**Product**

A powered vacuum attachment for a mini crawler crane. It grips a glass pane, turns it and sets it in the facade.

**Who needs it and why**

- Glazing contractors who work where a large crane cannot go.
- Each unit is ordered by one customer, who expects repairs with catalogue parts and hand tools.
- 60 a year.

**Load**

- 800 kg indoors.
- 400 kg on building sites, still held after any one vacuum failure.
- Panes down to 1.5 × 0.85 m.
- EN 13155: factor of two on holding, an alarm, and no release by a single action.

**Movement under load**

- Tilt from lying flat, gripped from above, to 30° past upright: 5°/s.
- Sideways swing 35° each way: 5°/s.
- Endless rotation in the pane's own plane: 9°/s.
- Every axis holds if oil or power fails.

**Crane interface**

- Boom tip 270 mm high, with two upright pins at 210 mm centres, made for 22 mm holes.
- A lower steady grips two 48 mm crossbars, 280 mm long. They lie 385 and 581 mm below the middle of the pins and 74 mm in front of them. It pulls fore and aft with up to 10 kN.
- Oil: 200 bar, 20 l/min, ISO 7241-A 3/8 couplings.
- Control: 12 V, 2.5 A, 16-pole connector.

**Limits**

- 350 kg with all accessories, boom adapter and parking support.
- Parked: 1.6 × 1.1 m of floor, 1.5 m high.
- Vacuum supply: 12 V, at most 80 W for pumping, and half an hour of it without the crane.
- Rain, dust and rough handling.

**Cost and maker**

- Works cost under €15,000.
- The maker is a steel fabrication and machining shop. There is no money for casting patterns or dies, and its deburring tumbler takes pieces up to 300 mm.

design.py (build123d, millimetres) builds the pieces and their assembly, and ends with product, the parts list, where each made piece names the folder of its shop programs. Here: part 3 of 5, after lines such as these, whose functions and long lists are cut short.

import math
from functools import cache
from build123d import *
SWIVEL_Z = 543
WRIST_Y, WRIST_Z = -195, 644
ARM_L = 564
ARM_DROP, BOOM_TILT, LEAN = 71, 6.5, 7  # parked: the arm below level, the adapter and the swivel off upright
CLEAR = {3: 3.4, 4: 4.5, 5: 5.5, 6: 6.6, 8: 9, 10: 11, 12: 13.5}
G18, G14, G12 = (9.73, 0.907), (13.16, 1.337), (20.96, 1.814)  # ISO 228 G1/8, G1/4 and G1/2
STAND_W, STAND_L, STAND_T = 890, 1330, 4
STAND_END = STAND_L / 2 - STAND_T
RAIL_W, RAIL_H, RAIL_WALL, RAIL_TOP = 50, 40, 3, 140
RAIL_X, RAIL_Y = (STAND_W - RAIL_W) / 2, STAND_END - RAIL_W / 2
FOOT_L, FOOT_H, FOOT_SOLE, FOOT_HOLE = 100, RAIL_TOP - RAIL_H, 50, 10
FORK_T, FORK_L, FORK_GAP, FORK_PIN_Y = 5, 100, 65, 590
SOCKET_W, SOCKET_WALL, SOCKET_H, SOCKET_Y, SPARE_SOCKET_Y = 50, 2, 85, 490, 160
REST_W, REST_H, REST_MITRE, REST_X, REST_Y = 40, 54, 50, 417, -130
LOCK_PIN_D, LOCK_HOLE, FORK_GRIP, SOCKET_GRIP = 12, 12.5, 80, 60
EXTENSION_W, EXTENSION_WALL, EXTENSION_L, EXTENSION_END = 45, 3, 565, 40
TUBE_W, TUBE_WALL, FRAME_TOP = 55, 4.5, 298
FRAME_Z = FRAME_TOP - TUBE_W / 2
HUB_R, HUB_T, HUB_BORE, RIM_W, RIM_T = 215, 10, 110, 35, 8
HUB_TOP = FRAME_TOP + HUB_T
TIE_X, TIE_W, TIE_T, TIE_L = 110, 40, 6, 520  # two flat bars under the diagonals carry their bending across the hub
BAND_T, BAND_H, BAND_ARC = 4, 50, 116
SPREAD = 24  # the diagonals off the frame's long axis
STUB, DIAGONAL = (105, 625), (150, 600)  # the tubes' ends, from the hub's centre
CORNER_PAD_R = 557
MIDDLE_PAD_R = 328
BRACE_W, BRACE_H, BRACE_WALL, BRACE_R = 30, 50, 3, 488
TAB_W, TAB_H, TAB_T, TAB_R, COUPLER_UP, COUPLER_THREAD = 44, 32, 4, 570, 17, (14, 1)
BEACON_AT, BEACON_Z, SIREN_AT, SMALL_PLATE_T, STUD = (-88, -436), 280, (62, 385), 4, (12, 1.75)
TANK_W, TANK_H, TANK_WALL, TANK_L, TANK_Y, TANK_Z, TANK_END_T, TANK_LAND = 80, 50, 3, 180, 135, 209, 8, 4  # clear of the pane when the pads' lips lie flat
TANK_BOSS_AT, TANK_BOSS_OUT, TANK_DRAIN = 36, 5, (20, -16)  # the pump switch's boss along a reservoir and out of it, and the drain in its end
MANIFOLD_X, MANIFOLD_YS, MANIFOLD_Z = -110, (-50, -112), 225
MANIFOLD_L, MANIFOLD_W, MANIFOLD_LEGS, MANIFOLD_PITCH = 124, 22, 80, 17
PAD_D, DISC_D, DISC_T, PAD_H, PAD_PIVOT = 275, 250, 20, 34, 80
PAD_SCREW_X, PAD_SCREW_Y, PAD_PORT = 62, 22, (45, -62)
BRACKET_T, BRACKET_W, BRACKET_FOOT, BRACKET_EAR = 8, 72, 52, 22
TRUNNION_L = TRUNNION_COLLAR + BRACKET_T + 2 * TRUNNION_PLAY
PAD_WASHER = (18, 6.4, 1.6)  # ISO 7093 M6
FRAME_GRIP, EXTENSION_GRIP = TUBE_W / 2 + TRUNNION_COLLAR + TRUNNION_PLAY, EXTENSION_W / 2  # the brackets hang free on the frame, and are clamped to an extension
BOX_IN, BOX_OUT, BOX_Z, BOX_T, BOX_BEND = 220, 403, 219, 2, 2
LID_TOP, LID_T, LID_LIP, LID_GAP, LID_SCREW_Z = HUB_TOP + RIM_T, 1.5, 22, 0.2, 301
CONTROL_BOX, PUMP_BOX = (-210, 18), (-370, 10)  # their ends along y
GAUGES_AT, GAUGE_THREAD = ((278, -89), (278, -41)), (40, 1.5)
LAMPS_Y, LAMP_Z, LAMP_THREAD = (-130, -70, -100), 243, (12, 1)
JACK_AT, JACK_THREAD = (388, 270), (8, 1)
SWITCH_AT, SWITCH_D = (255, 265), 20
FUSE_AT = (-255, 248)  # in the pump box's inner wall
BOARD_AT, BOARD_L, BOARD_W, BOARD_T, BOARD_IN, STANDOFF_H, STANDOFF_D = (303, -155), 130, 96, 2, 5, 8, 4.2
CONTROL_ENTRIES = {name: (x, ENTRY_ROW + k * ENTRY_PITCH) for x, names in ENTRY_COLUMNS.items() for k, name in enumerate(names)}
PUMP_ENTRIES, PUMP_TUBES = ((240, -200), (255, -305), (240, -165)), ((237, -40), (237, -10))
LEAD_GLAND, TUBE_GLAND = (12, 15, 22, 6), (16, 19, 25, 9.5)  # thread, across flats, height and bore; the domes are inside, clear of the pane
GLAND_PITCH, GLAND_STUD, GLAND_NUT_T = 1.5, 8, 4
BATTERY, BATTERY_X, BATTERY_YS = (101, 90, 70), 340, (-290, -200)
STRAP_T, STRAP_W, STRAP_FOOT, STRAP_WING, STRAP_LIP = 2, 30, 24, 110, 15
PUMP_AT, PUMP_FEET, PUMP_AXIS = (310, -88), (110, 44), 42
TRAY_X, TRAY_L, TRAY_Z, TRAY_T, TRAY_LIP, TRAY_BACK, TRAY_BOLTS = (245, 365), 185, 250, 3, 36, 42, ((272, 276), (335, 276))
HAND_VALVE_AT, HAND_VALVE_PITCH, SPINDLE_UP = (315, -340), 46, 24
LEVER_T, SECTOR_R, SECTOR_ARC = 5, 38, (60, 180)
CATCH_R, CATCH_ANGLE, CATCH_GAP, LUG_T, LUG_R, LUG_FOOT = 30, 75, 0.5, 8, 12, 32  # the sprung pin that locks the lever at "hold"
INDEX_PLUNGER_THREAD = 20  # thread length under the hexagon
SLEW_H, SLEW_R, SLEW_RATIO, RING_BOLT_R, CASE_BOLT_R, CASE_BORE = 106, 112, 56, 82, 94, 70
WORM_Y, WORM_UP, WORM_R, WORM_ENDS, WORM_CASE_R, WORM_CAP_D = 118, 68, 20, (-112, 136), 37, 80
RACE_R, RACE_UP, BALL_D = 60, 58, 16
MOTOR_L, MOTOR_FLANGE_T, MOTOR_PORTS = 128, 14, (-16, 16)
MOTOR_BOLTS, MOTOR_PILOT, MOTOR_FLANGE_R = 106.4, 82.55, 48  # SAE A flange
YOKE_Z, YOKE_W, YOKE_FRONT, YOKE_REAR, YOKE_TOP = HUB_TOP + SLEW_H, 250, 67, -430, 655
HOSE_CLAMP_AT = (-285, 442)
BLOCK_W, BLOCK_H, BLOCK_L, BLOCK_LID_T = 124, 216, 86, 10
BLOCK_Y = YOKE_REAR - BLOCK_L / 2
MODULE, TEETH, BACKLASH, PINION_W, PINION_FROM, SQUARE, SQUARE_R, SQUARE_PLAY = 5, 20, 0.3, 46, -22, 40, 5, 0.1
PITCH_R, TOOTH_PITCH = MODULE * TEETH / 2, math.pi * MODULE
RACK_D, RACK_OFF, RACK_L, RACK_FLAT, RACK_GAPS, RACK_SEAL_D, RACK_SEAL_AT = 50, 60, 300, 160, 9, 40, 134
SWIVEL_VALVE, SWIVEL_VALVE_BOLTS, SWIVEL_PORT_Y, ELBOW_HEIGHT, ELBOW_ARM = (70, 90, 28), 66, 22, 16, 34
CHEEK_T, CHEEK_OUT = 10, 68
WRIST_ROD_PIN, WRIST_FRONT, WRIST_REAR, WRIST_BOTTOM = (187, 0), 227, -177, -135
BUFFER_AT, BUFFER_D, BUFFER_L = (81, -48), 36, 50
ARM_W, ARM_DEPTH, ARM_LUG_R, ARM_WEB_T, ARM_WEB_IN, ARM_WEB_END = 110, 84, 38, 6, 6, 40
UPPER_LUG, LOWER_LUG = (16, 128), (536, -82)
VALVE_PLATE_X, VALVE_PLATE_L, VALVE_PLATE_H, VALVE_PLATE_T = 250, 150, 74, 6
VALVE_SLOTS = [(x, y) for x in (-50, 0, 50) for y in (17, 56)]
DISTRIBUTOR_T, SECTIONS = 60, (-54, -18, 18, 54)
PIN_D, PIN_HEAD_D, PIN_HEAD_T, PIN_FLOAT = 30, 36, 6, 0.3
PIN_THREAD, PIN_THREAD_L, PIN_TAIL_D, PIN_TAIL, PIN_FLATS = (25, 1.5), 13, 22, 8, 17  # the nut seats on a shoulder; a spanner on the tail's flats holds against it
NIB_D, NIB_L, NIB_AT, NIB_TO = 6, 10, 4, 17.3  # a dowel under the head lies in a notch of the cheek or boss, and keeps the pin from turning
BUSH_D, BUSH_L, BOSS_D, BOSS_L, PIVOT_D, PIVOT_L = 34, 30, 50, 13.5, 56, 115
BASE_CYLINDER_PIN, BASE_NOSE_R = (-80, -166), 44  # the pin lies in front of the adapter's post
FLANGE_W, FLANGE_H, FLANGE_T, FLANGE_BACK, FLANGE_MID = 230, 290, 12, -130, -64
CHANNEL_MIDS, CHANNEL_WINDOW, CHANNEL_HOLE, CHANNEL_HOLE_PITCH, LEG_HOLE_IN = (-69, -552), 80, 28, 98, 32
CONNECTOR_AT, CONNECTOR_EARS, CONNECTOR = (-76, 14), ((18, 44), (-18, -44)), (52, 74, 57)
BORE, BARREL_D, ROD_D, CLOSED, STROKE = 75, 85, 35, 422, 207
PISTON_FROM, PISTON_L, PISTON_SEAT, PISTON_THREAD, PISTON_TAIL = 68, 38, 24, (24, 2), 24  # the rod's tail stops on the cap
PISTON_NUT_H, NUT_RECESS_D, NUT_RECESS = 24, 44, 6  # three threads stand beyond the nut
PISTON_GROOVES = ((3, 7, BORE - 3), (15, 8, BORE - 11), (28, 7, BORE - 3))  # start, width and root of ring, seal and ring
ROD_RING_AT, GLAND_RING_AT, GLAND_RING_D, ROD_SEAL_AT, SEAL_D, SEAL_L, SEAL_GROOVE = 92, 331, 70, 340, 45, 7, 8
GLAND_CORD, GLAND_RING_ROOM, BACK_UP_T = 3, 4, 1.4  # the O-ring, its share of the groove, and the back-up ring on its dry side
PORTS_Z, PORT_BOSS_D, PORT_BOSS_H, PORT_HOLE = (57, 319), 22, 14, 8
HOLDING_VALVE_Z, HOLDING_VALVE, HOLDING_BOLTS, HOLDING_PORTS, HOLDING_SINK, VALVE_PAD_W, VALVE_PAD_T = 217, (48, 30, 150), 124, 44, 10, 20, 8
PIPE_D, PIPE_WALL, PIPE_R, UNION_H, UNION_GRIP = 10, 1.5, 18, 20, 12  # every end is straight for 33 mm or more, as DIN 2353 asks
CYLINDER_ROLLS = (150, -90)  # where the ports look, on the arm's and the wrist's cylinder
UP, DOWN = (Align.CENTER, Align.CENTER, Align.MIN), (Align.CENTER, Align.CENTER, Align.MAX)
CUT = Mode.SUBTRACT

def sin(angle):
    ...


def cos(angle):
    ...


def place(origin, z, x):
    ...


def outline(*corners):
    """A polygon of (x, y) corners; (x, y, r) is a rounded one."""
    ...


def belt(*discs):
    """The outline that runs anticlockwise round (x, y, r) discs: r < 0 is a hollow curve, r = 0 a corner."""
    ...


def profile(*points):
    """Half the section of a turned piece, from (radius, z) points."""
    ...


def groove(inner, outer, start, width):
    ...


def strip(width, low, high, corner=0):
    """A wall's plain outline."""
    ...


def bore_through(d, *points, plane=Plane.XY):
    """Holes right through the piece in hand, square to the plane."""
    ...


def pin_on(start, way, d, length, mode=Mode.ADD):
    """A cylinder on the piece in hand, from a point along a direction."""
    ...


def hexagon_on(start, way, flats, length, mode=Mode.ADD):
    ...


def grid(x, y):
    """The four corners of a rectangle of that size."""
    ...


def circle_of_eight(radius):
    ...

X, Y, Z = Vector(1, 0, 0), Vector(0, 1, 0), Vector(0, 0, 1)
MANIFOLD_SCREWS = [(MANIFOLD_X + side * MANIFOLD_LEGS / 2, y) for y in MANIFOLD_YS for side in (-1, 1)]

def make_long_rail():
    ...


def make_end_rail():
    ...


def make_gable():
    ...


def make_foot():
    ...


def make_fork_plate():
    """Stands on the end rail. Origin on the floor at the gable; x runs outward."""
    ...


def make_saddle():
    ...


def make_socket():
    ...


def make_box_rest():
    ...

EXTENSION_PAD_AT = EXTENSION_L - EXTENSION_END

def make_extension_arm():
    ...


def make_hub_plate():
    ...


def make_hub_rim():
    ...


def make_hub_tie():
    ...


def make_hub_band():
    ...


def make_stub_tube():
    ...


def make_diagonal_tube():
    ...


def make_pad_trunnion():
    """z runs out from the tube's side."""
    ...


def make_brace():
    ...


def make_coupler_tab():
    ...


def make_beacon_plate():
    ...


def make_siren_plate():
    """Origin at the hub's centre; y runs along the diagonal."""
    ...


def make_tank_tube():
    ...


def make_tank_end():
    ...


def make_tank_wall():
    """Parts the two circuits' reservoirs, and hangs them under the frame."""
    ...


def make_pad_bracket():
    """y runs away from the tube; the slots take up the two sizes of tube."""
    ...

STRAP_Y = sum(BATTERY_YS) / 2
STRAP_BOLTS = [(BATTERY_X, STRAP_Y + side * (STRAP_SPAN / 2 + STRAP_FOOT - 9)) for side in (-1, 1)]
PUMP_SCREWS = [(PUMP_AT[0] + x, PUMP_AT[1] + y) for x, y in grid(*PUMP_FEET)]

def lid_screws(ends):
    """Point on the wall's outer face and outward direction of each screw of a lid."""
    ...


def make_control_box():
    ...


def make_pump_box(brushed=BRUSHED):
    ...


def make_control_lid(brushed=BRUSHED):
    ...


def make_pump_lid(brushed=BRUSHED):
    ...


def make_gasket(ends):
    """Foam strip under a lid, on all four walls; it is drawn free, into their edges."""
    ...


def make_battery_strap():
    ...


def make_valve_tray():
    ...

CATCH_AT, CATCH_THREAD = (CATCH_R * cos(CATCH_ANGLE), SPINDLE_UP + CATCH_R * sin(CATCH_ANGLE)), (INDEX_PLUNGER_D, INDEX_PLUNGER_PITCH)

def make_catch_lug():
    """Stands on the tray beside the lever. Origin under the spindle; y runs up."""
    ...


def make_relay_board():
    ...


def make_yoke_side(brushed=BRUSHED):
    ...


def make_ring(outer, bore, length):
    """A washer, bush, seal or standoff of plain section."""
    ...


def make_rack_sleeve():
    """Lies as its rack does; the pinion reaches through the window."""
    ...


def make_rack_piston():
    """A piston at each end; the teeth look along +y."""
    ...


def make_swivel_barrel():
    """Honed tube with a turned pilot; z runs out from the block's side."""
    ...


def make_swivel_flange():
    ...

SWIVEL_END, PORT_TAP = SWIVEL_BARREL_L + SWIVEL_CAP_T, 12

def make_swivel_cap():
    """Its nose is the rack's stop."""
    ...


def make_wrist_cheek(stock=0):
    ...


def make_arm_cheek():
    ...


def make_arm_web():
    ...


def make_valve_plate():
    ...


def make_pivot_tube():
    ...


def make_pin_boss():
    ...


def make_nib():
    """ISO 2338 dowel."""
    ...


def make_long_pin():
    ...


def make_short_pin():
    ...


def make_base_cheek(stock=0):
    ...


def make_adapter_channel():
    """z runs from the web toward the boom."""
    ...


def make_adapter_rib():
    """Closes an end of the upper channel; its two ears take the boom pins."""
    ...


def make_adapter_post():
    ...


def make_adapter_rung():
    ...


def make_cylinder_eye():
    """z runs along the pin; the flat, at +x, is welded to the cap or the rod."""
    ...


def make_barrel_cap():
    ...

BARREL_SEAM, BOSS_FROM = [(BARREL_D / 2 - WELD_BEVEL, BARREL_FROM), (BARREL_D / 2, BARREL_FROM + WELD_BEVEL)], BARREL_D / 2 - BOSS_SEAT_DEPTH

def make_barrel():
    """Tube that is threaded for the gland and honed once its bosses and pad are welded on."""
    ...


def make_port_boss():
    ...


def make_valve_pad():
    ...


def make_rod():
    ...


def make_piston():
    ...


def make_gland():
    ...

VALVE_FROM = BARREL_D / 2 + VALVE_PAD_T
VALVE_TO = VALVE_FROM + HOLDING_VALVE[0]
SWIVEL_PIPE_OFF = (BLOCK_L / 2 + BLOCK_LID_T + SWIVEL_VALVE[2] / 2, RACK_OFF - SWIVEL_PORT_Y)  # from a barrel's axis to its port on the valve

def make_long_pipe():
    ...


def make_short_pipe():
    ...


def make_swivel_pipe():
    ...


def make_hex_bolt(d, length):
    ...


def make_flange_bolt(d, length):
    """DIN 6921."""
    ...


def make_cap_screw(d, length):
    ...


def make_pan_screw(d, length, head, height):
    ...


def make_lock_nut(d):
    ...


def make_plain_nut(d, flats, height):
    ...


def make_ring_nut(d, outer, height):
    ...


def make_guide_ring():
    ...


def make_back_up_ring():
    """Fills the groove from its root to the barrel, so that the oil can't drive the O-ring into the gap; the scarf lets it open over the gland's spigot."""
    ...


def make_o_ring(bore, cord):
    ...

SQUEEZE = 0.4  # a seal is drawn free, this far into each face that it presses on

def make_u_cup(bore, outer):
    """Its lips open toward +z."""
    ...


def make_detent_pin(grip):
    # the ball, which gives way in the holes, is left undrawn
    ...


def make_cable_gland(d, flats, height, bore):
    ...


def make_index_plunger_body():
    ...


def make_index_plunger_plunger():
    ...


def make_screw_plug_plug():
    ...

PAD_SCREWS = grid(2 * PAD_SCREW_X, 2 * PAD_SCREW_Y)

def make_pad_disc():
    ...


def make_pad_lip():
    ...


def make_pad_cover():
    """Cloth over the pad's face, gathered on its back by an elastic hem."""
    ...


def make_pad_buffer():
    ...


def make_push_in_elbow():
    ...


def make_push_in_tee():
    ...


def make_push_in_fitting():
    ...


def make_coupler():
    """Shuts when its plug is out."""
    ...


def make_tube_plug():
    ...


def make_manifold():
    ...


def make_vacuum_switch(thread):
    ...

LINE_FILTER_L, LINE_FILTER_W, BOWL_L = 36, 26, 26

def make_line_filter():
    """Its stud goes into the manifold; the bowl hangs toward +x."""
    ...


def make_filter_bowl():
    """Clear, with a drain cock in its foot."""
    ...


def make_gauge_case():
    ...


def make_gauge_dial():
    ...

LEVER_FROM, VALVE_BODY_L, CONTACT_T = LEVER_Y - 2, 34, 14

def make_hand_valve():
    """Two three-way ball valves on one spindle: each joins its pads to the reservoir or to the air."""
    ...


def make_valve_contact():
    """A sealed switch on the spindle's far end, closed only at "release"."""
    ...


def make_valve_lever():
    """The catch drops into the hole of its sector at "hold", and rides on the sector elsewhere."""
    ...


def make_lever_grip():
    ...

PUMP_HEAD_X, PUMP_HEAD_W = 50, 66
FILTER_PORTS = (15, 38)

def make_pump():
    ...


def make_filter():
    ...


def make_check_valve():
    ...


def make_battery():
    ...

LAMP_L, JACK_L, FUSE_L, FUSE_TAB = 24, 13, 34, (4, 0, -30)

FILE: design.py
def make_fuse_holder():
    r = LAMP_THREAD[0] / 2
    with BuildPart() as part:
        revolve(profile((0, -FUSE_L), (1.5, -FUSE_L), (1.5, -22), (5, -22), (5, -10), (r, -10), (r, 0), (7.5, 0), (7.5, 3), (6, 3), (6, 11, 1), (0, 11)), Axis.Z)
        with Locations(FUSE_TAB):
            Box(0.8, 4.8, 8, align=UP)  # the side tab
    return part.part


def make_pilot_lamp():
    with BuildPart() as part:
        revolve(profile((0, -LAMP_L), (LAMP_THREAD[0] / 2, -LAMP_L), (LAMP_THREAD[0] / 2, 0), (7, 0), (7, 2), (4, 2), (4, 3.5, 1), (0, 3.5)), Axis.Z)
    return part.part


def make_charge_socket():
    with BuildPart() as part:
        revolve(profile((0, -JACK_L), (3.25, -JACK_L), (3.25, -8), (JACK_THREAD[0] / 2, -8), (JACK_THREAD[0] / 2, 0), (5, 0), (5, 2), (2.8, 2), (2.8, -6), (0, -6)), Axis.Z)
    return part.part


STUD_L, BEACON_BASE_H = 14, 22


def make_beacon_base():
    with BuildPart() as part:
        revolve(profile((3, -STUD_L), (STUD[0] / 2, -STUD_L), (STUD[0] / 2, 0), (33, 0), (33, 10, 3), (28, BEACON_BASE_H), (3, BEACON_BASE_H)), Axis.Z)
    return part.part


def make_beacon_lens():
    shoulder, tip = BEACON_BASE_H + 22, BEACON_BASE_H + 46
    with BuildPart(mode=Mode.PRIVATE) as flute:
        revolve(profile((25, shoulder), (30, shoulder), (30, tip), (5, tip - 1.5)), Axis.Z, 9)
    with BuildPart() as part:
        revolve(profile((0, BEACON_BASE_H), (27, BEACON_BASE_H), (26, shoulder, 6), (5, tip, 4), (0, tip)), Axis.Z)
        with PolarLocations(0, 18):
            add(flute.part, mode=CUT)
    return part.part


def make_siren():
    with BuildPart() as part:
        revolve(profile((3, -STUD_L), (STUD[0] / 2, -STUD_L), (STUD[0] / 2, 0), (23, 0), (23, 22, 4), (6, 22), (6, 14), (0, 14), (0, 0), (3, 0)), Axis.Z)
    return part.part


CONDUIT_OUT, CONDUIT_GLAND = 28, 34


def make_connector():
    """Surface housing of a 16-pole industrial socket, with its locking stirrup and the conduit's gland."""
    wide, high, deep = CONNECTOR
    with BuildPart() as part:
        Box(wide, high + 26, 5, align=UP)
        Box(wide, high, deep, align=UP)
        fillet(part.edges().filter_by(Axis.Z), 4)
        bore_through(CLEAR[5], *CONNECTOR_EARS)
        hexagon_on((0, -high / 2, CONDUIT_OUT), -Y, 24, 12)
        pin_on((0, -high / 2, CONDUIT_OUT), -Y, 24, CONDUIT_GLAND)
        with Locations((wide / 2 + 2, 0, deep - 12)):
            Box(4, 22, 24)
    return part.part


def make_connector_cap():
    wide, high, deep = CONNECTOR
    with BuildPart() as part:
        with Locations((0, 0, deep)):
            Box(wide, high + 6, 18, align=UP)
        fillet(part.edges().filter_by(Axis.Z), 6)
        fillet(part.edges().group_by(Axis.Z)[-1], 3)
        with Locations((wide / 2 - 4, 0, deep + 11)):
            Box(16, 22, 20)
    return part.part


# ---------------------------------------------------------------- Bought hydraulic parts

FERRULE_L, HOSE_D, SUPPLY_HOSE_D = 36, 13, 16


def union_on(start, way, height=UNION_H):
    """A cutting-ring union's body and nut, on the piece in hand."""
    start, way = Vector(start), Vector(way)
    hexagon_on(start, way, 19, 5)
    pin_on(start, way, 15, height)
    hexagon_on(start + way * 8, way, 17, height - 9)
    pin_on(start + way * height, -way, PIPE_D, UNION_GRIP, CUT)


def make_pipe_union():
    with BuildPart() as part:
        pin_on((0, 0, 0), -Z, G14[0], PORT_TAP - 2)
        union_on((0, 0, 0), Z)
        bore_through(7, (0, 0))
    return part.part


def make_banjo():
    """Its hollow bolt turns in the eye, so that the pipe may point any way."""
    with BuildPart() as part:
        Cylinder(11, ELBOW_HEIGHT + 10, align=UP)
        fillet(part.edges().sort_by(Axis.Z)[-1], 2)
        pin_on((0, 0, 0), -Z, G14[0], PORT_TAP - 2)
        hexagon_on((0, 0, ELBOW_HEIGHT + 10), Z, 19, 6)
        pin_on((0, 0, ELBOW_HEIGHT), X, 14, ELBOW_ARM)
        hexagon_on((ELBOW_ARM - 14, 0, ELBOW_HEIGHT), X, 17, 14)
        pin_on((ELBOW_ARM, 0, ELBOW_HEIGHT), -X, PIPE_D, UNION_GRIP, CUT)
        pin_on((0, 0, 2 - PORT_TAP), Z, 7, ELBOW_HEIGHT + PORT_TAP + 1, CUT)
        pin_on((0, 0, ELBOW_HEIGHT), X, 7, ELBOW_ARM, CUT)
    return part.part


MOTOR_ELBOW_UP, ADAPTER_HEX, ADAPTER_H, SWIVEL_NUT, SWIVEL_NUT_Z = 48, 8, 20, (18, 1.5), (10, 26)  # ISO 8434-1 12L


def make_motor_adapter():
    with BuildPart() as part:
        pin_on((0, 0, 0), -Z, G12[0], PORT_TAP - 2)
        hexagon_on((0, 0, 0), Z, 27, ADAPTER_HEX)
        pin_on((0, 0, 0), Z, SWIVEL_NUT[0], ADAPTER_H)
        bore_through(7, (0, 0))
    return part.part


def make_hose_elbow():
    """Only its nut turns, on the adapter; origin as the adapter's."""
    low, high = SWIVEL_NUT_Z
    with BuildPart() as part:
        with BuildLine():
            FilletPolyline((0, 0, high), (0, 0, MOTOR_ELBOW_UP), (ELBOW_ARM, 0, MOTOR_ELBOW_UP), radius=PIPE_R)
        with BuildSketch(Plane.XY.offset(high)):
            Circle(6)
            Circle(3.5, mode=CUT)
        sweep()
        hexagon_on((0, 0, low), Z, 22, high - low)
        pin_on((0, 0, low), Z, SWIVEL_NUT[0], ADAPTER_H - low, CUT)
        pin_on((0, 0, low), Z, 7, high - low, CUT)
        pin_on((ELBOW_ARM, 0, MOTOR_ELBOW_UP), X, 18, FERRULE_L)
        pin_on((ELBOW_ARM, 0, MOTOR_ELBOW_UP), X, 7, FERRULE_L, CUT)
    return part.part


HOLDING_HOSES = [Vector(VALVE_FROM + 14, HOLDING_VALVE[1] / 2, HOLDING_VALVE_Z + z) for z in (-20, 20)]
HOLDING_OUTLETS = [Vector(VALVE_TO, 0, HOLDING_VALVE_Z + side * HOLDING_PORTS / 2) for side in (-1, 1)]


def make_holding_valve():
    """Twin counterbalance valve, drawn in its place on the barrel."""
    thick, wide, long = HOLDING_VALVE
    with BuildPart() as part:
        with Locations((VALVE_FROM + thick / 2, 0, HOLDING_VALVE_Z)):
            Box(thick, wide, long)
        chamfer(part.edges().filter_by(Axis.Z), 2)
        for side in (-1, 1):
            end = Vector(VALVE_FROM + thick / 2, 0, HOLDING_VALVE_Z + side * long / 2)
            hexagon_on(end, Z * side, 19, 8)
            hexagon_on(end + Z * side * 8, Z * side, 10, 6)
            with Locations(Plane((VALVE_TO, 0, HOLDING_VALVE_Z + side * HOLDING_BOLTS / 2), z_dir=X)):
                CounterBoreHole(CLEAR[6] / 2, 5.5, HOLDING_SINK)
        for port in HOLDING_OUTLETS:
            pin_on(port, -X, G14[0], PORT_TAP, CUT)
        for port in HOLDING_HOSES:
            union_on(port, Y)
    return part.part


SWIVEL_VALVE_PORTS = [Vector(side * SWIVEL_VALVE[0] / 2, y, SWIVEL_VALVE[2] / 2) for side in (-1, 1) for y in (-SWIVEL_PORT_Y, SWIVEL_PORT_Y)]
SWIVEL_VALVE_HOSES = [Vector(x, SWIVEL_VALVE[1] / 2, SWIVEL_VALVE[2] / 2) for x in (-20, 20)]


def make_swivel_valve():
    with BuildPart() as part:
        Box(*SWIVEL_VALVE, align=UP)
        chamfer(part.edges().filter_by(Axis.Z), 2)
        with Locations(*[(0, side * SWIVEL_VALVE_BOLTS / 2, SWIVEL_VALVE[2]) for side in (-1, 1)]):
            CounterBoreHole(CLEAR[8] / 2, 7.5, 8)
        for port in SWIVEL_VALVE_PORTS:
            union_on(port, X * math.copysign(1, port.X))
        for port in SWIVEL_VALVE_HOSES:
            union_on(port, Y)
    return part.part


DISTRIBUTOR_LOW, DISTRIBUTOR_TOP, COIL_L, COIL_Z = 6, VALVE_PLATE_H - 4, 46, 36
WORK_PORTS = [Vector(x, DISTRIBUTOR_TOP, z) for x in SECTIONS for z in (16, 44)]
SUPPLY_PORTS = [Vector(-VALVE_PLATE_L / 2, 38, z) for z in (16, 44)]
DISTRIBUTOR_BOLTS = [slot for slot in VALVE_SLOTS if slot[0]]


def make_distributor():
    """Four solenoid sections, one for each axis; origin as on its plate."""
    with BuildPart() as part:
        extrude(strip(VALVE_PLATE_L, DISTRIBUTOR_LOW, DISTRIBUTOR_TOP), DISTRIBUTOR_T)
        with Locations(*[(x + 18, 0, DISTRIBUTOR_T) for x in SECTIONS[:-1]]):
            Box(1, 4 * VALVE_PLATE_H, 3, mode=CUT)
        bore_through(CLEAR[8], *DISTRIBUTOR_BOLTS)
        for x in SECTIONS:
            pin_on((x, DISTRIBUTOR_LOW, COIL_Z), -Y, 13, COIL_L)
            hexagon_on((x, DISTRIBUTOR_LOW - COIL_L, COIL_Z), -Y, 17, 8)
        for port in WORK_PORTS:
            union_on(port, Y)
        for port in SUPPLY_PORTS:
            union_on(port, -X)
    return part.part


def make_coil_bank():
    with BuildPart() as part:
        for x in SECTIONS:
            pin_on((x, DISTRIBUTOR_LOW, COIL_Z), -Y, 33, COIL_L)
            pin_on((x, DISTRIBUTOR_LOW, COIL_Z), -Y, 13, COIL_L, CUT)
        with Locations((0, DISTRIBUTOR_LOW - COIL_L / 2, COIL_Z + 24)):
            Box(VALVE_PLATE_L - 10, 28, 20)  # the plug rail
    return part.part


def make_quick_coupling():
    """ISO 7241-A 3/8 half on the hose's crimped ferrule, which ends at z = 0."""
    with BuildPart() as part:
        revolve(profile((4, 0), (10.5, 0), (10.5, 42), (7, 44), (7, 78), (13, 80), (13, 112), (9, 116), (9, 132), (7, 135), (4, 135)), Axis.Z)
        hexagon_on((0, 0, 54), Z, 22, 18)
        bore_through(8, (0, 0))
        pin_on((0, 0, 0), Z, SUPPLY_HOSE_D + 0.2, FERRULE_L, CUT)
    return part.part


CLAMP_T, CLAMP_HOSES = 26, (-14, 14)


def make_hose_clamp():  # its two halves are drawn as one
    with BuildPart() as part:
        Box(26, 52, CLAMP_T, align=UP)
        fillet(part.edges().filter_by(Axis.X).group_by(Axis.Z)[-1], 6)
        bore_through(CLEAR[6], (0, 0))
        bore_through(HOSE_D, *[(y, CLAMP_T / 2) for y in CLAMP_HOSES], plane=Plane.YZ)
    return part.part


def make_side_buffer():
    with BuildPart() as part:
        revolve(profile((4.5, 0), (BUFFER_D / 2, 0), (BUFFER_D / 2, BUFFER_L, 4), (7.5, BUFFER_L), (7.5, BUFFER_L - 9), (4.5, BUFFER_L - 9)), Axis.Z)
    return part.part


# ---------------------------------------------------------------- Bought slewing drive; its teeth are left undrawn

WORM_AT = Plane((0, WORM_Y, WORM_UP), x_dir=Y, z_dir=X)
WHEEL_R, WORM_BEARINGS, BEARING_L = WORM_Y - WORM_R - 0.5, (-92, 72), 18


def race():
    with BuildSketch(Plane.XZ, mode=Mode.PRIVATE) as track:
        with Locations((RACE_R, RACE_UP)):
            Circle(BALL_D / 2 + 0.02)
    return track.sketch


def motor_flange():
    return belt((MOTOR_BOLTS / 2, 0, 12), (0, 0, MOTOR_FLANGE_R), (-MOTOR_BOLTS / 2, 0, 12), (0, 0, MOTOR_FLANGE_R))


def make_slewing_case():
    """The inner race, the lid and the worm's tube in one casting; it is bolted to the yoke."""
    start, end = WORM_ENDS
    with BuildPart() as part:
        revolve(profile((CASE_BORE / 2, 28), (RACE_R - 2, 28), (RACE_R - 2, 90), (SLEW_R - 8, 90), (SLEW_R - 8, 30), (SLEW_R, 30), (SLEW_R, SLEW_H, 6), (CASE_BORE / 2, SLEW_H)), Axis.Z)
        pin_on((start, WORM_Y, WORM_UP), X, 2 * WORM_CASE_R, end - start)
        extrude(WORM_AT.offset(start) * motor_flange(), 20, dir=X)
        revolve(groove(2 * RACE_R - 4, 2 * SLEW_R - 16, 0, 90), Axis.Z, mode=CUT)
        revolve(race(), Axis.Z, mode=CUT)
        pin_on((start, WORM_Y, WORM_UP), X, 50, end - start - 8, CUT)
        pin_on((start, WORM_Y, WORM_UP), X, 62, WORM_BEARINGS[0] + BEARING_L - start, CUT)
        pin_on((start, WORM_Y, WORM_UP), X, MOTOR_PILOT + 0.05, 7, CUT)
        pin_on((WORM_BEARINGS[1], WORM_Y, WORM_UP), X, 62, BEARING_L, CUT)
        for side in (-1, 1):
            pin_on((start, WORM_Y + side * MOTOR_BOLTS / 2, WORM_UP), X, 12, 20, CUT)
        for x, y in circle_of_eight(CASE_BOLT_R):
            pin_on((x, y, SLEW_H), -Z, 12, 16, CUT)
    return part.part


def make_worm_cap():
    with BuildPart() as part:
        pin_on((WORM_ENDS[1], WORM_Y, WORM_UP), X, WORM_CAP_D, 8)
        for y, z in grid(44, 44):
            hexagon_on((WORM_ENDS[1] + 8, WORM_Y + y, WORM_UP + z), X, 13, 5)
    return part.part


def make_slewing_ring():
    """The outer race, which is the worm wheel too; it is bolted to the pad frame."""
    spigot = HUB_BORE / 2
    with BuildPart() as part:
        revolve(profile((spigot - 8, -5), (spigot - 1, -5), (spigot, -4), (spigot, 0), (WHEEL_R - 2, 0), (WHEEL_R - 2, 48), (WHEEL_R, 50), (WHEEL_R, 88), (RACE_R + 2, 88), (RACE_R + 2, 20), (spigot - 8, 20)), Axis.Z)
        revolve(race(), Axis.Z, mode=CUT)
        for x, y in circle_of_eight(RING_BOLT_R):
            pin_on((x, y, 0), Z, 12, 26, CUT)
    return part.part


def make_ball_set():
    with BuildPart() as part:
        revolve(groove(2 * RACE_R - 2, 2 * RACE_R + 2, RACE_UP - 10, 20), Axis.Z)  # the cage
        with Locations((0, 0, RACE_UP)), PolarLocations(RACE_R, 18):
            Sphere(BALL_D / 2)
    return part.part


def make_slewing_seal():
    with BuildPart() as part:
        revolve(profile((WHEEL_R - 1.9, 31), (SLEW_R - 8, 30), (SLEW_R - 8, 36), (WHEEL_R + 2, 36)), Axis.Z)
    return part.part


def make_worm():
    """z runs along it; the motor's shaft is keyed into the bore at its start."""
    first, second = WORM_BEARINGS[0] + BEARING_L, WORM_BEARINGS[1]
    with BuildPart() as part:
        revolve(profile((0, WORM_ENDS[0] + 10), (17.5, WORM_ENDS[0] + 10), (17.5, first), (WORM_R, first), (WORM_R, second), (17.5, second), (17.5, second + BEARING_L + 4), (0, second + BEARING_L + 4)), Axis.Z)
        pin_on((0, 0, WORM_ENDS[0]), Z, 25, 50, CUT)
        with Locations((12.5, 0, WORM_ENDS[0])):
            Box(6.4, 8, 50, align=UP, mode=CUT)
    return part.part


def make_worm_bearing():
    return make_ring(62, 35.04, BEARING_L)


MOTOR_PORT_Z, MOTOR_BLOCK = 66, 80


def make_motor():
    """Orbital motor; z runs back from its flange, and its ports look along +y."""
    with BuildPart() as part:
        extrude(motor_flange(), MOTOR_FLANGE_T)
        pin_on((0, 0, 0), -Z, MOTOR_PILOT, 6)
        Cylinder(36, MOTOR_L - 30, align=UP)
        extrude(Plane.XY.offset(40) * outline((-40, -38, 24), (40, -38, 24), (40, MOTOR_BLOCK / 2, 4), (-40, MOTOR_BLOCK / 2, 4)), 52, dir=Z)
        revolve(profile((0, 92), (45, 92), (45, MOTOR_L - 4, 5), (0, MOTOR_L - 4)), Axis.Z)
        for k in range(7):
            hexagon_on((33 * cos(360 * k / 7), 33 * sin(360 * k / 7), MOTOR_L - 4), Z, 11, 4)
        pin_on((0, 0, -6), Z, 25, 90, CUT)
        pin_on((0, 0, 20), Z, 40, 40, CUT)
        pin_on((0, 0, MOTOR_L - 4), -Z, G14[0], PORT_TAP, CUT)
        bore_through(CLEAR[12], (MOTOR_BOLTS / 2, 0), (-MOTOR_BOLTS / 2, 0))
        for x in MOTOR_PORTS:
            pin_on((x, MOTOR_BLOCK / 2, MOTOR_PORT_Z + x * 0.7), -Y, G12[0], PORT_TAP, CUT)
    return part.part


def make_motor_plug():
    """Closes the drain port in the motor's end."""
    with BuildPart() as part:
        pin_on((0, 0, MOTOR_L), -Z, 40, 4)
        pin_on((0, 0, MOTOR_L - 4), -Z, G14[0], PORT_TAP - 2)
        hexagon_on((0, 0, MOTOR_L), -Z, 17, 3, CUT)
    return part.part


def make_motor_shaft():
    with BuildPart() as part:
        pin_on((0, 0, -48), Z, 24.96, 131.8)
        pin_on((0, 0, 20.05), Z, 39.96, 39.9)  # the distributor spool
        with Locations((-12.5, 0, -46)):
            Box(6, 7.96, 32, align=UP)
    return part.part


# ---------------------------------------------------------------- Where the pieces sit

SIDES = (-1, 1)
HALF_TURNS = (Location(), Rot(0, 0, 180))
FLIP = Rot(180, 0, 0)

# The links' frames; in WRIST, ARM and BASE z runs across the head, along the pins
LEANED = Pos(0, 0, SWIVEL_Z) * Rot(0, LEAN, 0) * Pos(0, 0, -SWIVEL_Z)
SWIVEL = LEANED * place((0, 0, SWIVEL_Z), Y, -X)
WRIST = LEANED * place((0, WRIST_Y, WRIST_Z), X, Y)
ARM = WRIST * Rot(0, 0, -ARM_DROP) * Pos(-ARM_L, 0, 0)
BASE = ARM * Rot(0, 0, ARM_DROP - BOOM_TILT)
BLOCK = place((0, BLOCK_Y, SWIVEL_Z), -Y, X)
SLEW = Pos(0, 0, HUB_TOP)
MOTOR = SLEW * place((WORM_ENDS[0], WORM_Y, WORM_UP), -X, -Y)
CONTROL = HALF_TURNS[1]


def at(frame, *point):
    return (frame * Pos(*point)).position


def way(frame, direction=Z):
    return at(frame, direction) - frame.position


ACROSS = way(WRIST)

# Stand
SOCKETS = [Pos(i * RAIL_X, j * SOCKET_Y, RAIL_TOP) for i in SIDES for j in SIDES]
SPARE_SOCKETS = [Pos(i * RAIL_X, i * SPARE_SOCKET_Y, RAIL_TOP) for i in SIDES]
SOCKET_PINS = [s * place((0, j * SOCKET_W / 2, EXTENSION_END), Y * j, X) for s, j in zip(SOCKETS, SIDES * 2)]
FORK_PINS = [place((-FORK_GAP / 2 - FORK_T, j * FORK_PIN_Y, FRAME_Z), -X, Y) for j in SIDES]

# Frame and pads: two stubs, then four diagonals; six fixed pads, then four on the extensions
SPOKES = [Rot(0, 0, angle) for angle in (0, 180, SPREAD, -SPREAD, 180 - SPREAD, 180 + SPREAD)]
BRACES = [spoke * place((side * TUBE_W / 2, BRACE_R, FRAME_Z), X * side, Y) for spoke, side in zip(SPOKES[2:], (1, -1, -1, 1))]
COUPLERS = [spoke * place((0, TAB_R + TAB_T, FRAME_TOP + COUPLER_UP), Y, X) for spoke in SPOKES]
PADS = [spoke * Pos(0, r, FRAME_Z - PAD_PIVOT) for spoke, r in zip(SPOKES, [MIDDLE_PAD_R] * 2 + [CORNER_PAD_R] * 4)] + \
       [s * place((-i * PAD_PIVOT, 0, EXTENSION_PAD_AT), X * i, Y * i) for s, i in zip(SOCKETS, (-1, -1, 1, 1))]
PAD_GRIPS = [FRAME_GRIP] * 6 + [EXTENSION_GRIP] * 4
PAD_ELBOWS = [pad * Pos(*PAD_PORT) * Rot(0, 0, -90) for pad in PADS]
TRUNNIONS = [pad * place((side * TUBE_W / 2, 0, PAD_PIVOT), X * side, Y) for pad in PADS[:6] for side in SIDES]
PIVOT_BOLTS, PIVOT_NUTS = ([pad * place((side * (EXTENSION_GRIP + BRACKET_T), 0, PAD_PIVOT), X * side, Y) for pad in PADS[6:]] for side in SIDES)
TUBE_PLUGS = [s * Pos(i * 36, 0, 290) * FLIP for s, i in zip(SOCKETS, (-1, -1, 1, 1))]
TANKS = [place((side * TANK_END_T / 2, TANK_Y, TANK_Z), X * side, Y) for side in SIDES]
TANK_ENDS = [tank * Pos(0, 0, TANK_L) * turn for tank, turn in zip(TANKS, HALF_TURNS[::-1])]
TANK_TEES = [tank * Pos(0, 0, TANK_L + TANK_END_T) for tank in TANKS]
DRAIN_PLUGS = [end * Pos(*TANK_DRAIN, TANK_END_T) for end in TANK_ENDS]
TANK_BOSSES = [tank * place((PORT_BOSS_H - TANK_BOSS_OUT - TANK_W / 2, 0, TANK_BOSS_AT), -X, Y) for tank in TANKS]

PUMP_SWITCHES = [boss * Pos(0, 0, PORT_BOSS_H) for boss in TANK_BOSSES]
MANIFOLDS = [Pos(MANIFOLD_X, y, MANIFOLD_Z) * turn for y, turn in zip(MANIFOLD_YS, HALF_TURNS)]
VACUUM_SWITCHES = [place((MANIFOLD_X - MANIFOLD_L / 2, y, MANIFOLD_Z), -X, Y) for y in MANIFOLD_YS]
LINE_FILTERS = [place((MANIFOLD_X + MANIFOLD_L / 2, y, MANIFOLD_Z), X, -Z) for y in MANIFOLD_YS]
MANIFOLD_INLETS = [where * Pos(0, 0, LINE_FILTER_L) for where in LINE_FILTERS]
BEACON = Pos(*BEACON_AT, BEACON_Z)
SIREN_SHELF = SPOKES[4] * Pos(0, 0, FRAME_TOP - 1.5 * TUBE_WALL - SMALL_PLATE_T)
SIREN = SIREN_SHELF * Pos(*SIREN_AT, SMALL_PLATE_T)

# In and on the boxes
BOX_FLOOR = BOX_Z + BOX_T
LID_SCREWS = [turn * Plane(point + out * (LID_GAP + LID_T), z_dir=out).location for turn, ends in ((CONTROL, CONTROL_BOX), (Location(), PUMP_BOX)) for point, out in lid_screws(ends)]
TUBE_GLANDS, LEAD_GLANDS = ([CONTROL * Pos(*entry, BOX_FLOOR) for entry in control] + [Pos(*entry, BOX_FLOOR) for entry in pump] for control, pump in ((GAUGES_AT, PUMP_TUBES), (CONTROL_ENTRIES.values(), PUMP_ENTRIES)))
FUSE_HOLDER = place((BOX_IN, *FUSE_AT), -X, Z)
GAUGES = [CONTROL * Pos(*centre, LID_TOP) for centre in GAUGES_AT]
LAMPS = [CONTROL * place((BOX_OUT, y, LAMP_Z), X, Y) for y in LAMPS_Y]
JACK = CONTROL * place((JACK_AT[0], CONTROL_BOX[0], JACK_AT[1]), -Y, X)
MAIN_SWITCH = place((SWITCH_AT[0], PUMP_BOX[0], SWITCH_AT[1]), -Y, X)
BOARD = CONTROL * Pos(*BOARD_AT, BOX_Z + STANDOFF_H)
BATTERIES = [Pos(BATTERY_X, y, BOX_FLOOR) for y in BATTERY_YS]
PUMP = Pos(*PUMP_AT, BOX_FLOOR)
FILTER = PUMP * place((PUMP_HEAD_X, PUMP_HEAD_W / 2, PUMP_AXIS), Y, -Z)
CHECK_VALVES = [FILTER * place((0, 18, z), Y, X) for z in FILTER_PORTS]
HAND_VALVE = CONTROL * Pos(*HAND_VALVE_AT, TRAY_Z + TRAY_T)
CATCH_Y = LEVER_FROM + LEVER_T + CATCH_GAP + INDEX_PLUNGER_THREAD
CATCH = HAND_VALVE * place((CATCH_AT[0], CATCH_Y, CATCH_AT[1]), Y, X)
TRAY_SCREWS = [CONTROL * place((x, CONTROL_BOX[0] - TRAY_T, z), -Y, X) for x, z in TRAY_BOLTS]

# Swivel actuator: the upper rack first
RACK_SHIFT = math.radians(LEAN) * PITCH_R
RACKS = [BLOCK * place((side * RACK_SHIFT, side * RACK_OFF, 0), X, Z * side) for side in (1, -1)]
RACK_SLEEVES = [BLOCK * place((0, side * RACK_OFF, 0), X, Z * side) for side in (1, -1)]
SWIVEL_BARRELS = [BLOCK * place((side * BLOCK_W / 2, y, 0), X * side, Z) for y in (RACK_OFF, -RACK_OFF) for side in SIDES]
SWIVEL_VALVE_AT = BLOCK * Pos(0, 0, BLOCK_L / 2 + BLOCK_LID_T)
SWIVEL_PIPES = [BLOCK * place((0, up * SWIVEL_PORT_Y, SWIVEL_PIPE_OFF[0]), (0, up * SWIVEL_PIPE_OFF[1], -SWIVEL_PIPE_OFF[0]), X * side) for up in (1, -1) for side in SIDES]
PINION_END = BLOCK_Y - PINION_FROM - PINION_W
SWIVEL_BANJOS = [place(at(barrel, 0, 0, SWIVEL_END), way(barrel), -way(pipe)) for barrel, pipe in zip(SWIVEL_BARRELS, SWIVEL_PIPES)]
MOTOR_ELBOWS = [MOTOR * place((x, MOTOR_BLOCK / 2, MOTOR_PORT_Z + 0.7 * x), Y, X) for x in MOTOR_PORTS]
HOSE_CLAMP = place((-YOKE_W / 2, *HOSE_CLAMP_AT), -X, Y)
BUFFER = WRIST * Pos(*BUFFER_AT, -CHEEK_OUT) * FLIP

# Linkage: the arm's cylinder first
NIB_UP = Rot(0, 0, 90)  # the notches lie across the line of the load
LONG_PINS = [BASE * NIB_UP, BASE * Pos(*BASE_CYLINDER_PIN) * NIB_UP, WRIST * NIB_UP * FLIP, WRIST * Pos(*WRIST_ROD_PIN) * NIB_UP]
SHORT_PINS = [ARM * Pos(*lug) * NIB_UP for lug in (LOWER_LUG, UPPER_LUG)]
NIBS = [where * place((NIB_TO - NIB_L, 0, NIB_AT - grip / 2), X, Y) for pins, grip in ((LONG_PINS, 2 * CHEEK_OUT), (SHORT_PINS, PIVOT_L)) for where in pins]
CYLINDER_PINS = [(LONG_PINS[1].position, SHORT_PINS[0].position), (SHORT_PINS[1].position, LONG_PINS[3].position)]
CYLINDERS = [place(foot, head - foot, ACROSS) for foot, head in CYLINDER_PINS]
RODS_OUT = [(head - foot).length - CLOSED for foot, head in CYLINDER_PINS]
BARRELS = [cylinder * Rot(0, 0, roll) for cylinder, roll in zip(CYLINDERS, CYLINDER_ROLLS)]
HOLDING_VALVES = [BARRELS[0] * Pos(0, 0, 2 * HOLDING_VALVE_Z) * FLIP, BARRELS[1]]  # the first is turned, so that its hoses leave behind the barrel
RODS = [cylinder * Pos(0, 0, out) for cylinder, out in zip(CYLINDERS, RODS_OUT)]
EYES = [cylinder * place((0, 0, 0), X, Z) for cylinder in CYLINDERS] + [rod * place((0, 0, CLOSED), X, -Z) for rod in RODS]
PIVOTS = [ARM, ARM * Pos(ARM_L, 0)]
PORT_BOSSES = [barrel * place((BOSS_FROM, 0, z), X, Y) for barrel in BARRELS for z in PORTS_Z]
VALVE_BANJOS = [barrel * place(port, X, Z * side) for barrel in BARRELS for port, side in zip(HOLDING_OUTLETS, SIDES)]
DISTRIBUTOR = ARM * Pos(VALVE_PLATE_X, ARM_DEPTH / 2, ARM_W / 2)
CHANNELS = [BASE * place((FLANGE_BACK, y, 0), -X, Z) for y in CHANNEL_MIDS]
CONNECTOR_PLACE = BASE * place((*CONNECTOR_AT, -CHEEK_OUT), -Z, -X)
QUICK_COUPLINGS = [LEANED * Pos(*top) * FLIP for top in ((-112, -350, 700), (-152, -412, 735))]


if __name__ == "__main__":
    long_rail, end_rail, gable, foot, fork_plate, saddle = make_long_rail(), make_end_rail(), make_gable(), make_foot(), make_fork_plate(), make_saddle()
    socket, box_rest, extension_arm = make_socket(), make_box_rest(), make_extension_arm()
    hub_tie, hub_band, stub_tube, diagonal_tube, brace, coupler_tab = make_hub_tie(), make_hub_band(), make_stub_tube(), make_diagonal_tube(), make_brace(), make_coupler_tab()
    tank_tube, tank_end, pad_bracket = make_tank_tube(), make_tank_end(), make_pad_bracket()
    pad_disc, pad_lip, pad_cover, pad_buffer = make_pad_disc(), make_pad_lip(), make_pad_cover(), make_pad_buffer()
    push_in_elbow, push_in_tee, push_in_fitting, coupler, tube_plug = make_push_in_elbow(), make_push_in_tee(), make_push_in_fitting(), make_coupler(), make_tube_plug()
    manifold, vacuum_switch, gauge_case, gauge_dial, check_valve = make_manifold(), make_vacuum_switch(G18), make_gauge_case(), make_gauge_dial(), make_check_valve()
    pump_switch, line_filter, filter_bowl, drain_plug = make_vacuum_switch(G14), make_line_filter(), make_filter_bowl(), make_screw_plug_plug()
    battery, pilot_lamp, lead_gland, tube_gland = make_battery(), make_pilot_lamp(), make_cable_gland(*LEAD_GLAND), make_cable_gland(*TUBE_GLAND)
    lead_gland_nut, tube_gland_nut = make_plain_nut(*LEAD_GLAND[:2], GLAND_NUT_T), make_plain_nut(*TUBE_GLAND[:2], GLAND_NUT_T)
    pad_screw, pad_trunnion, pad_washer, rack_sleeve, motor_adapter = make_flange_bolt(8, 20), make_pad_trunnion(), make_ring(*PAD_WASHER), make_rack_sleeve(), make_motor_adapter()
    yoke_side, rack, swivel_barrel, swivel_flange, swivel_cap = make_yoke_side(), make_rack_piston(), make_swivel_barrel(), make_swivel_flange(), make_swivel_cap()
    wrist_cheek, arm_cheek, arm_web, valve_plate, base_cheek = make_wrist_cheek(), make_arm_cheek(), make_arm_web(), make_valve_plate(), make_base_cheek()
    pivot_tube, pin_boss, long_pin, short_pin, nib = make_pivot_tube(), make_pin_boss(), make_long_pin(), make_short_pin(), make_nib()
    channel, rib, post, rung = make_adapter_channel(), make_adapter_rib(), make_adapter_post(), make_adapter_rung()
    eye, barrel_cap, barrel, port_boss, valve_pad = make_cylinder_eye(), make_barrel_cap(), make_barrel(), make_port_boss(), make_valve_pad()
    rod, piston, gland, long_pipe, short_pipe, swivel_pipe = make_rod(), make_piston(), make_gland(), make_long_pipe(), make_short_pipe(), make_swivel_pipe()
    holding_valve, pipe_union, banjo, hose_elbow, quick_coupling = make_holding_valve(), make_pipe_union(), make_banjo(), make_hose_elbow(), make_quick_coupling()
    socket_pin, fork_pin, worm_bearing = make_detent_pin(SOCKET_GRIP), make_detent_pin(FORK_GRIP), make_worm_bearing()
    pivot_bush, standoff = make_ring(BUSH_D, PIN_D, BUSH_L), make_ring(STANDOFF_D, 3, STANDOFF_H)
    guide_ring, piston_seal = make_guide_ring(), make_ring(BORE + 2 * SQUEEZE, PISTON_GROOVES[1][2] - 2 * SQUEEZE, PISTON_GROOVES[1][1] - 1.2)
    rod_seal, rack_seal, wiper = make_u_cup(ROD_D, SEAL_D), make_u_cup(RACK_SEAL_D, RACK_D), make_ring(SEAL_D, ROD_D, SEAL_L)
    gland_ring, back_up_ring, piston_ring = make_o_ring(GLAND_RING_D, GLAND_CORD), make_back_up_ring(), make_o_ring(21, 2)
    pin_nut, gauge_nut = make_ring_nut(PIN_THREAD[0], 38, 11), make_ring_nut(GAUGE_THREAD[0], 46, 5)
    piston_nut, coupler_nut, thin_nut = make_plain_nut(PISTON_THREAD[0], 36, PISTON_NUT_H), make_plain_nut(COUPLER_THREAD[0], 17, 4), make_plain_nut(STUD[0], 18, 6)
    lamp_nut, jack_nut = make_plain_nut(LAMP_THREAD[0], 15, 2.5), make_plain_nut(JACK_THREAD[0], 11, 2)
    lid_screw, board_screw = make_pan_screw(4.2, 9.5, 8, 3.4), make_pan_screw(3, 6, 5.6, 2.4)

    assembly = Compound(children=[
        *[turn * place((RAIL_X, -RAIL_Y, RAIL_TOP - RAIL_H / 2), Y, X) * long_rail for turn in HALF_TURNS],  # Long rail
        *[turn * place((RAIL_X, RAIL_Y, RAIL_TOP - RAIL_H / 2), -X, Y) * end_rail for turn in HALF_TURNS],  # End rail
        *[turn * place((0, STAND_END, 0), Y, -X) * gable for turn in HALF_TURNS],  # Gable
        *[Pos(i * (STAND_W / 2 - 1), j * (STAND_END - FOOT_L / 2)) * Rot(0, 0, 90 * i) * foot for i in SIDES for j in SIDES],  # Foot
        *[turn * place((x, STAND_END, 0), X, Y) * fork_plate for turn in HALF_TURNS for x in (FORK_GAP / 2, -FORK_GAP / 2 - FORK_T)],  # Fork plate
        *[turn * Pos(0, STAND_END - FORK_L / 2 + 5, FRAME_TOP - TUBE_W - FORK_T) * saddle for turn in HALF_TURNS],  # Saddle
        *[where * socket for where in SOCKETS + SPARE_SOCKETS],  # Socket
        *[turn * Pos(REST_X, REST_Y, RAIL_TOP) * Rot(0, 0, 180) * box_rest for turn in HALF_TURNS],  # Box rest
        *[where * extension_arm for where in SOCKETS],  # Extension arm
        *[where * socket_pin for where in SOCKET_PINS],  # Socket pin
        *[where * fork_pin for where in FORK_PINS],  # Fork pin

        Pos(0, 0, FRAME_TOP) * make_hub_plate(),  # Hub plate-1
        SLEW * make_hub_rim(),  # Hub rim-1
        *[turn * Pos(0, 0, FRAME_TOP - BAND_H) * Rot(0, 0, -BAND_ARC / 2) * hub_band for turn in HALF_TURNS],  # Hub band
        *[spoke * place((0, STUB[0], FRAME_Z), Y, X) * stub_tube for spoke in SPOKES[:2]],  # Stub tube
        *[spoke * place((0, DIAGONAL[0], FRAME_Z), Y, X) * diagonal_tube for spoke in SPOKES[2:]],  # Diagonal tube
        *[Pos(side * TIE_X, 0, FRAME_TOP - TUBE_W - TIE_T) * hub_tie for side in SIDES],  # Hub tie
        *[where * brace for where in BRACES],  # Brace
        *[where * pad_trunnion for where in TRUNNIONS],  # Pad trunnion
        *[spoke * place((0, TAB_R, FRAME_TOP), Y, -X) * coupler_tab for spoke in SPOKES],  # Coupler tab
        BEACON * Pos(0, 0, -SMALL_PLATE_T) * make_beacon_plate(),  # Beacon plate-1
        SIREN_SHELF * make_siren_plate(),  # Siren plate-1
        TANKS[1] * Pos(0, 0, -TANK_END_T) * make_tank_wall(),  # Tank wall-1
        *[tank * tank_tube for tank in TANKS],  # Tank tube
        *[where * tank_end for where in TANK_ENDS],  # Tank end
        *[where * port_boss for where in TANK_BOSSES],  # Tank boss
        CONTROL * make_control_box(),  # Control box-1
        Location() * make_pump_box(),  # Pump box-1
        CONTROL * make_control_lid(),  # Control lid-1
        Location() * make_pump_lid(),  # Pump lid-1
        CONTROL * make_gasket(CONTROL_BOX),  # Control gasket-1
        Location() * make_gasket(PUMP_BOX),  # Pump gasket-1
        *[where * lid_screw for where in LID_SCREWS],  # Lid screw
        *[where * tube_gland for where in TUBE_GLANDS],  # Tube gland
        *[where * Pos(0, 0, -BOX_T) * FLIP * tube_gland_nut for where in TUBE_GLANDS],  # Tube gland nut
        *[where * lead_gland for where in LEAD_GLANDS],  # Cable gland
        *[where * Pos(0, 0, -BOX_T) * FLIP * lead_gland_nut for where in LEAD_GLANDS],  # Cable gland nut

        *[pad * pad_disc for pad in PADS],  # Pad disc
        *[pad * pad_lip for pad in PADS],  # Pad lip
        *[pad * pad_cover for pad in PADS],  # Pad cover
        *[pad * pad_buffer for pad in PADS[:6]],  # Pad buffer
        *[pad * Pos(side * grip, 0) * Rot(0, 0, -90 * side) * pad_bracket for pad, grip in zip(PADS, PAD_GRIPS) for side in SIDES],  # Pad bracket
        *[pad * Pos(x, y, BRACKET_T) * pad_screw for pad in PADS for x, y in PAD_SCREWS],  # Pad screw
        *[where * Pos(0, 0, TRUNNION_L) * pad_washer for where in TRUNNIONS],  # Pad washer
        *[where * Pos(0, 0, TRUNNION_L + PAD_WASHER[2]) * make_hex_bolt(6, 12) for where in TRUNNIONS],  # Trunnion bolt
        *[where * make_hex_bolt(12, 80) for where in PIVOT_BOLTS],  # Pad bolt
        *[where * make_lock_nut(12) for where in PIVOT_NUTS],  # Pad nut
        *[where * push_in_elbow for where in PAD_ELBOWS],  # Pad elbow
        *[where * tube_plug for where in TUBE_PLUGS],  # Tube plug
        *[where * coupler for where in COUPLERS],  # Coupler
        *[where * Pos(0, 0, -TAB_T) * FLIP * coupler_nut for where in COUPLERS],  # Coupler nut
        *[where * push_in_tee for where in TANK_TEES],  # Tank tee
        *[where * drain_plug for where in DRAIN_PLUGS],  # Drain plug
        *[where * pump_switch for where in PUMP_SWITCHES],  # Pump switch
        *[where * manifold for where in MANIFOLDS],  # Manifold
        *[Pos(x, y, MANIFOLD_Z - MANIFOLD_W / 2) * FLIP * make_cap_screw(6, 90) for x, y in MANIFOLD_SCREWS],  # Manifold screw
        *[where * line_filter for where in LINE_FILTERS],  # Line filter
        *[where * filter_bowl for where in LINE_FILTERS],  # Filter bowl
        *[where * push_in_fitting for where in MANIFOLD_INLETS],  # Manifold inlet
        *[where * vacuum_switch for where in VACUUM_SWITCHES],  # Vacuum switch
        *[where * gauge_case for where in GAUGES],  # Gauge case
        *[where * gauge_dial for where in GAUGES],  # Gauge dial
        *[where * Pos(0, 0, -LID_T) * FLIP * gauge_nut for where in GAUGES],  # Gauge nut
        CONTROL * make_valve_tray(),  # Valve tray-1
        HAND_VALVE * make_hand_valve(),  # Hand valve-1
        HAND_VALVE * make_valve_lever(),  # Valve lever-1
        HAND_VALVE * make_lever_grip(),  # Lever grip-1
        HAND_VALVE * make_valve_contact(),  # Valve contact-1
        HAND_VALVE * place((0, CATCH_Y, 0), -Y, X) * make_catch_lug(),  # Catch lug-1
        CATCH * make_index_plunger_body(),  # Catch body-1
        CATCH * make_index_plunger_plunger(),  # Catch pin-1
        PUMP * make_pump(),  # Vacuum pump-1
        FILTER * make_filter(),  # Filter-1
        *[where * check_valve for where in CHECK_VALVES],  # Check valve
        *[where * battery for where in BATTERIES],  # Battery
        Pos(BATTERY_X, STRAP_Y, BOX_FLOOR) * make_battery_strap(),  # Battery strap-1
        *[Pos(x, y, BOX_Z) * FLIP * make_hex_bolt(6, 10) for x, y in PUMP_SCREWS],  # Foot screw
        *[HAND_VALVE * Pos(0, side * HAND_VALVE_PITCH / 2, -TRAY_T) * FLIP * make_hex_bolt(6, 10) for side in SIDES],  # Foot screw
        *[where * make_hex_bolt(6, 16) for where in TRAY_SCREWS + [Pos(x, y, BOX_Z) * FLIP for x, y in STRAP_BOLTS]],  # Box screw
        *[where * Pos(0, 0, -TRAY_T - BOX_T) * FLIP * make_lock_nut(6) for where in TRAY_SCREWS],  # Box nut
        *[Pos(x, y, BOX_FLOOR + STRAP_T) * make_lock_nut(6) for x, y in STRAP_BOLTS],  # Box nut
        BOARD * make_relay_board(),  # Relay board-1
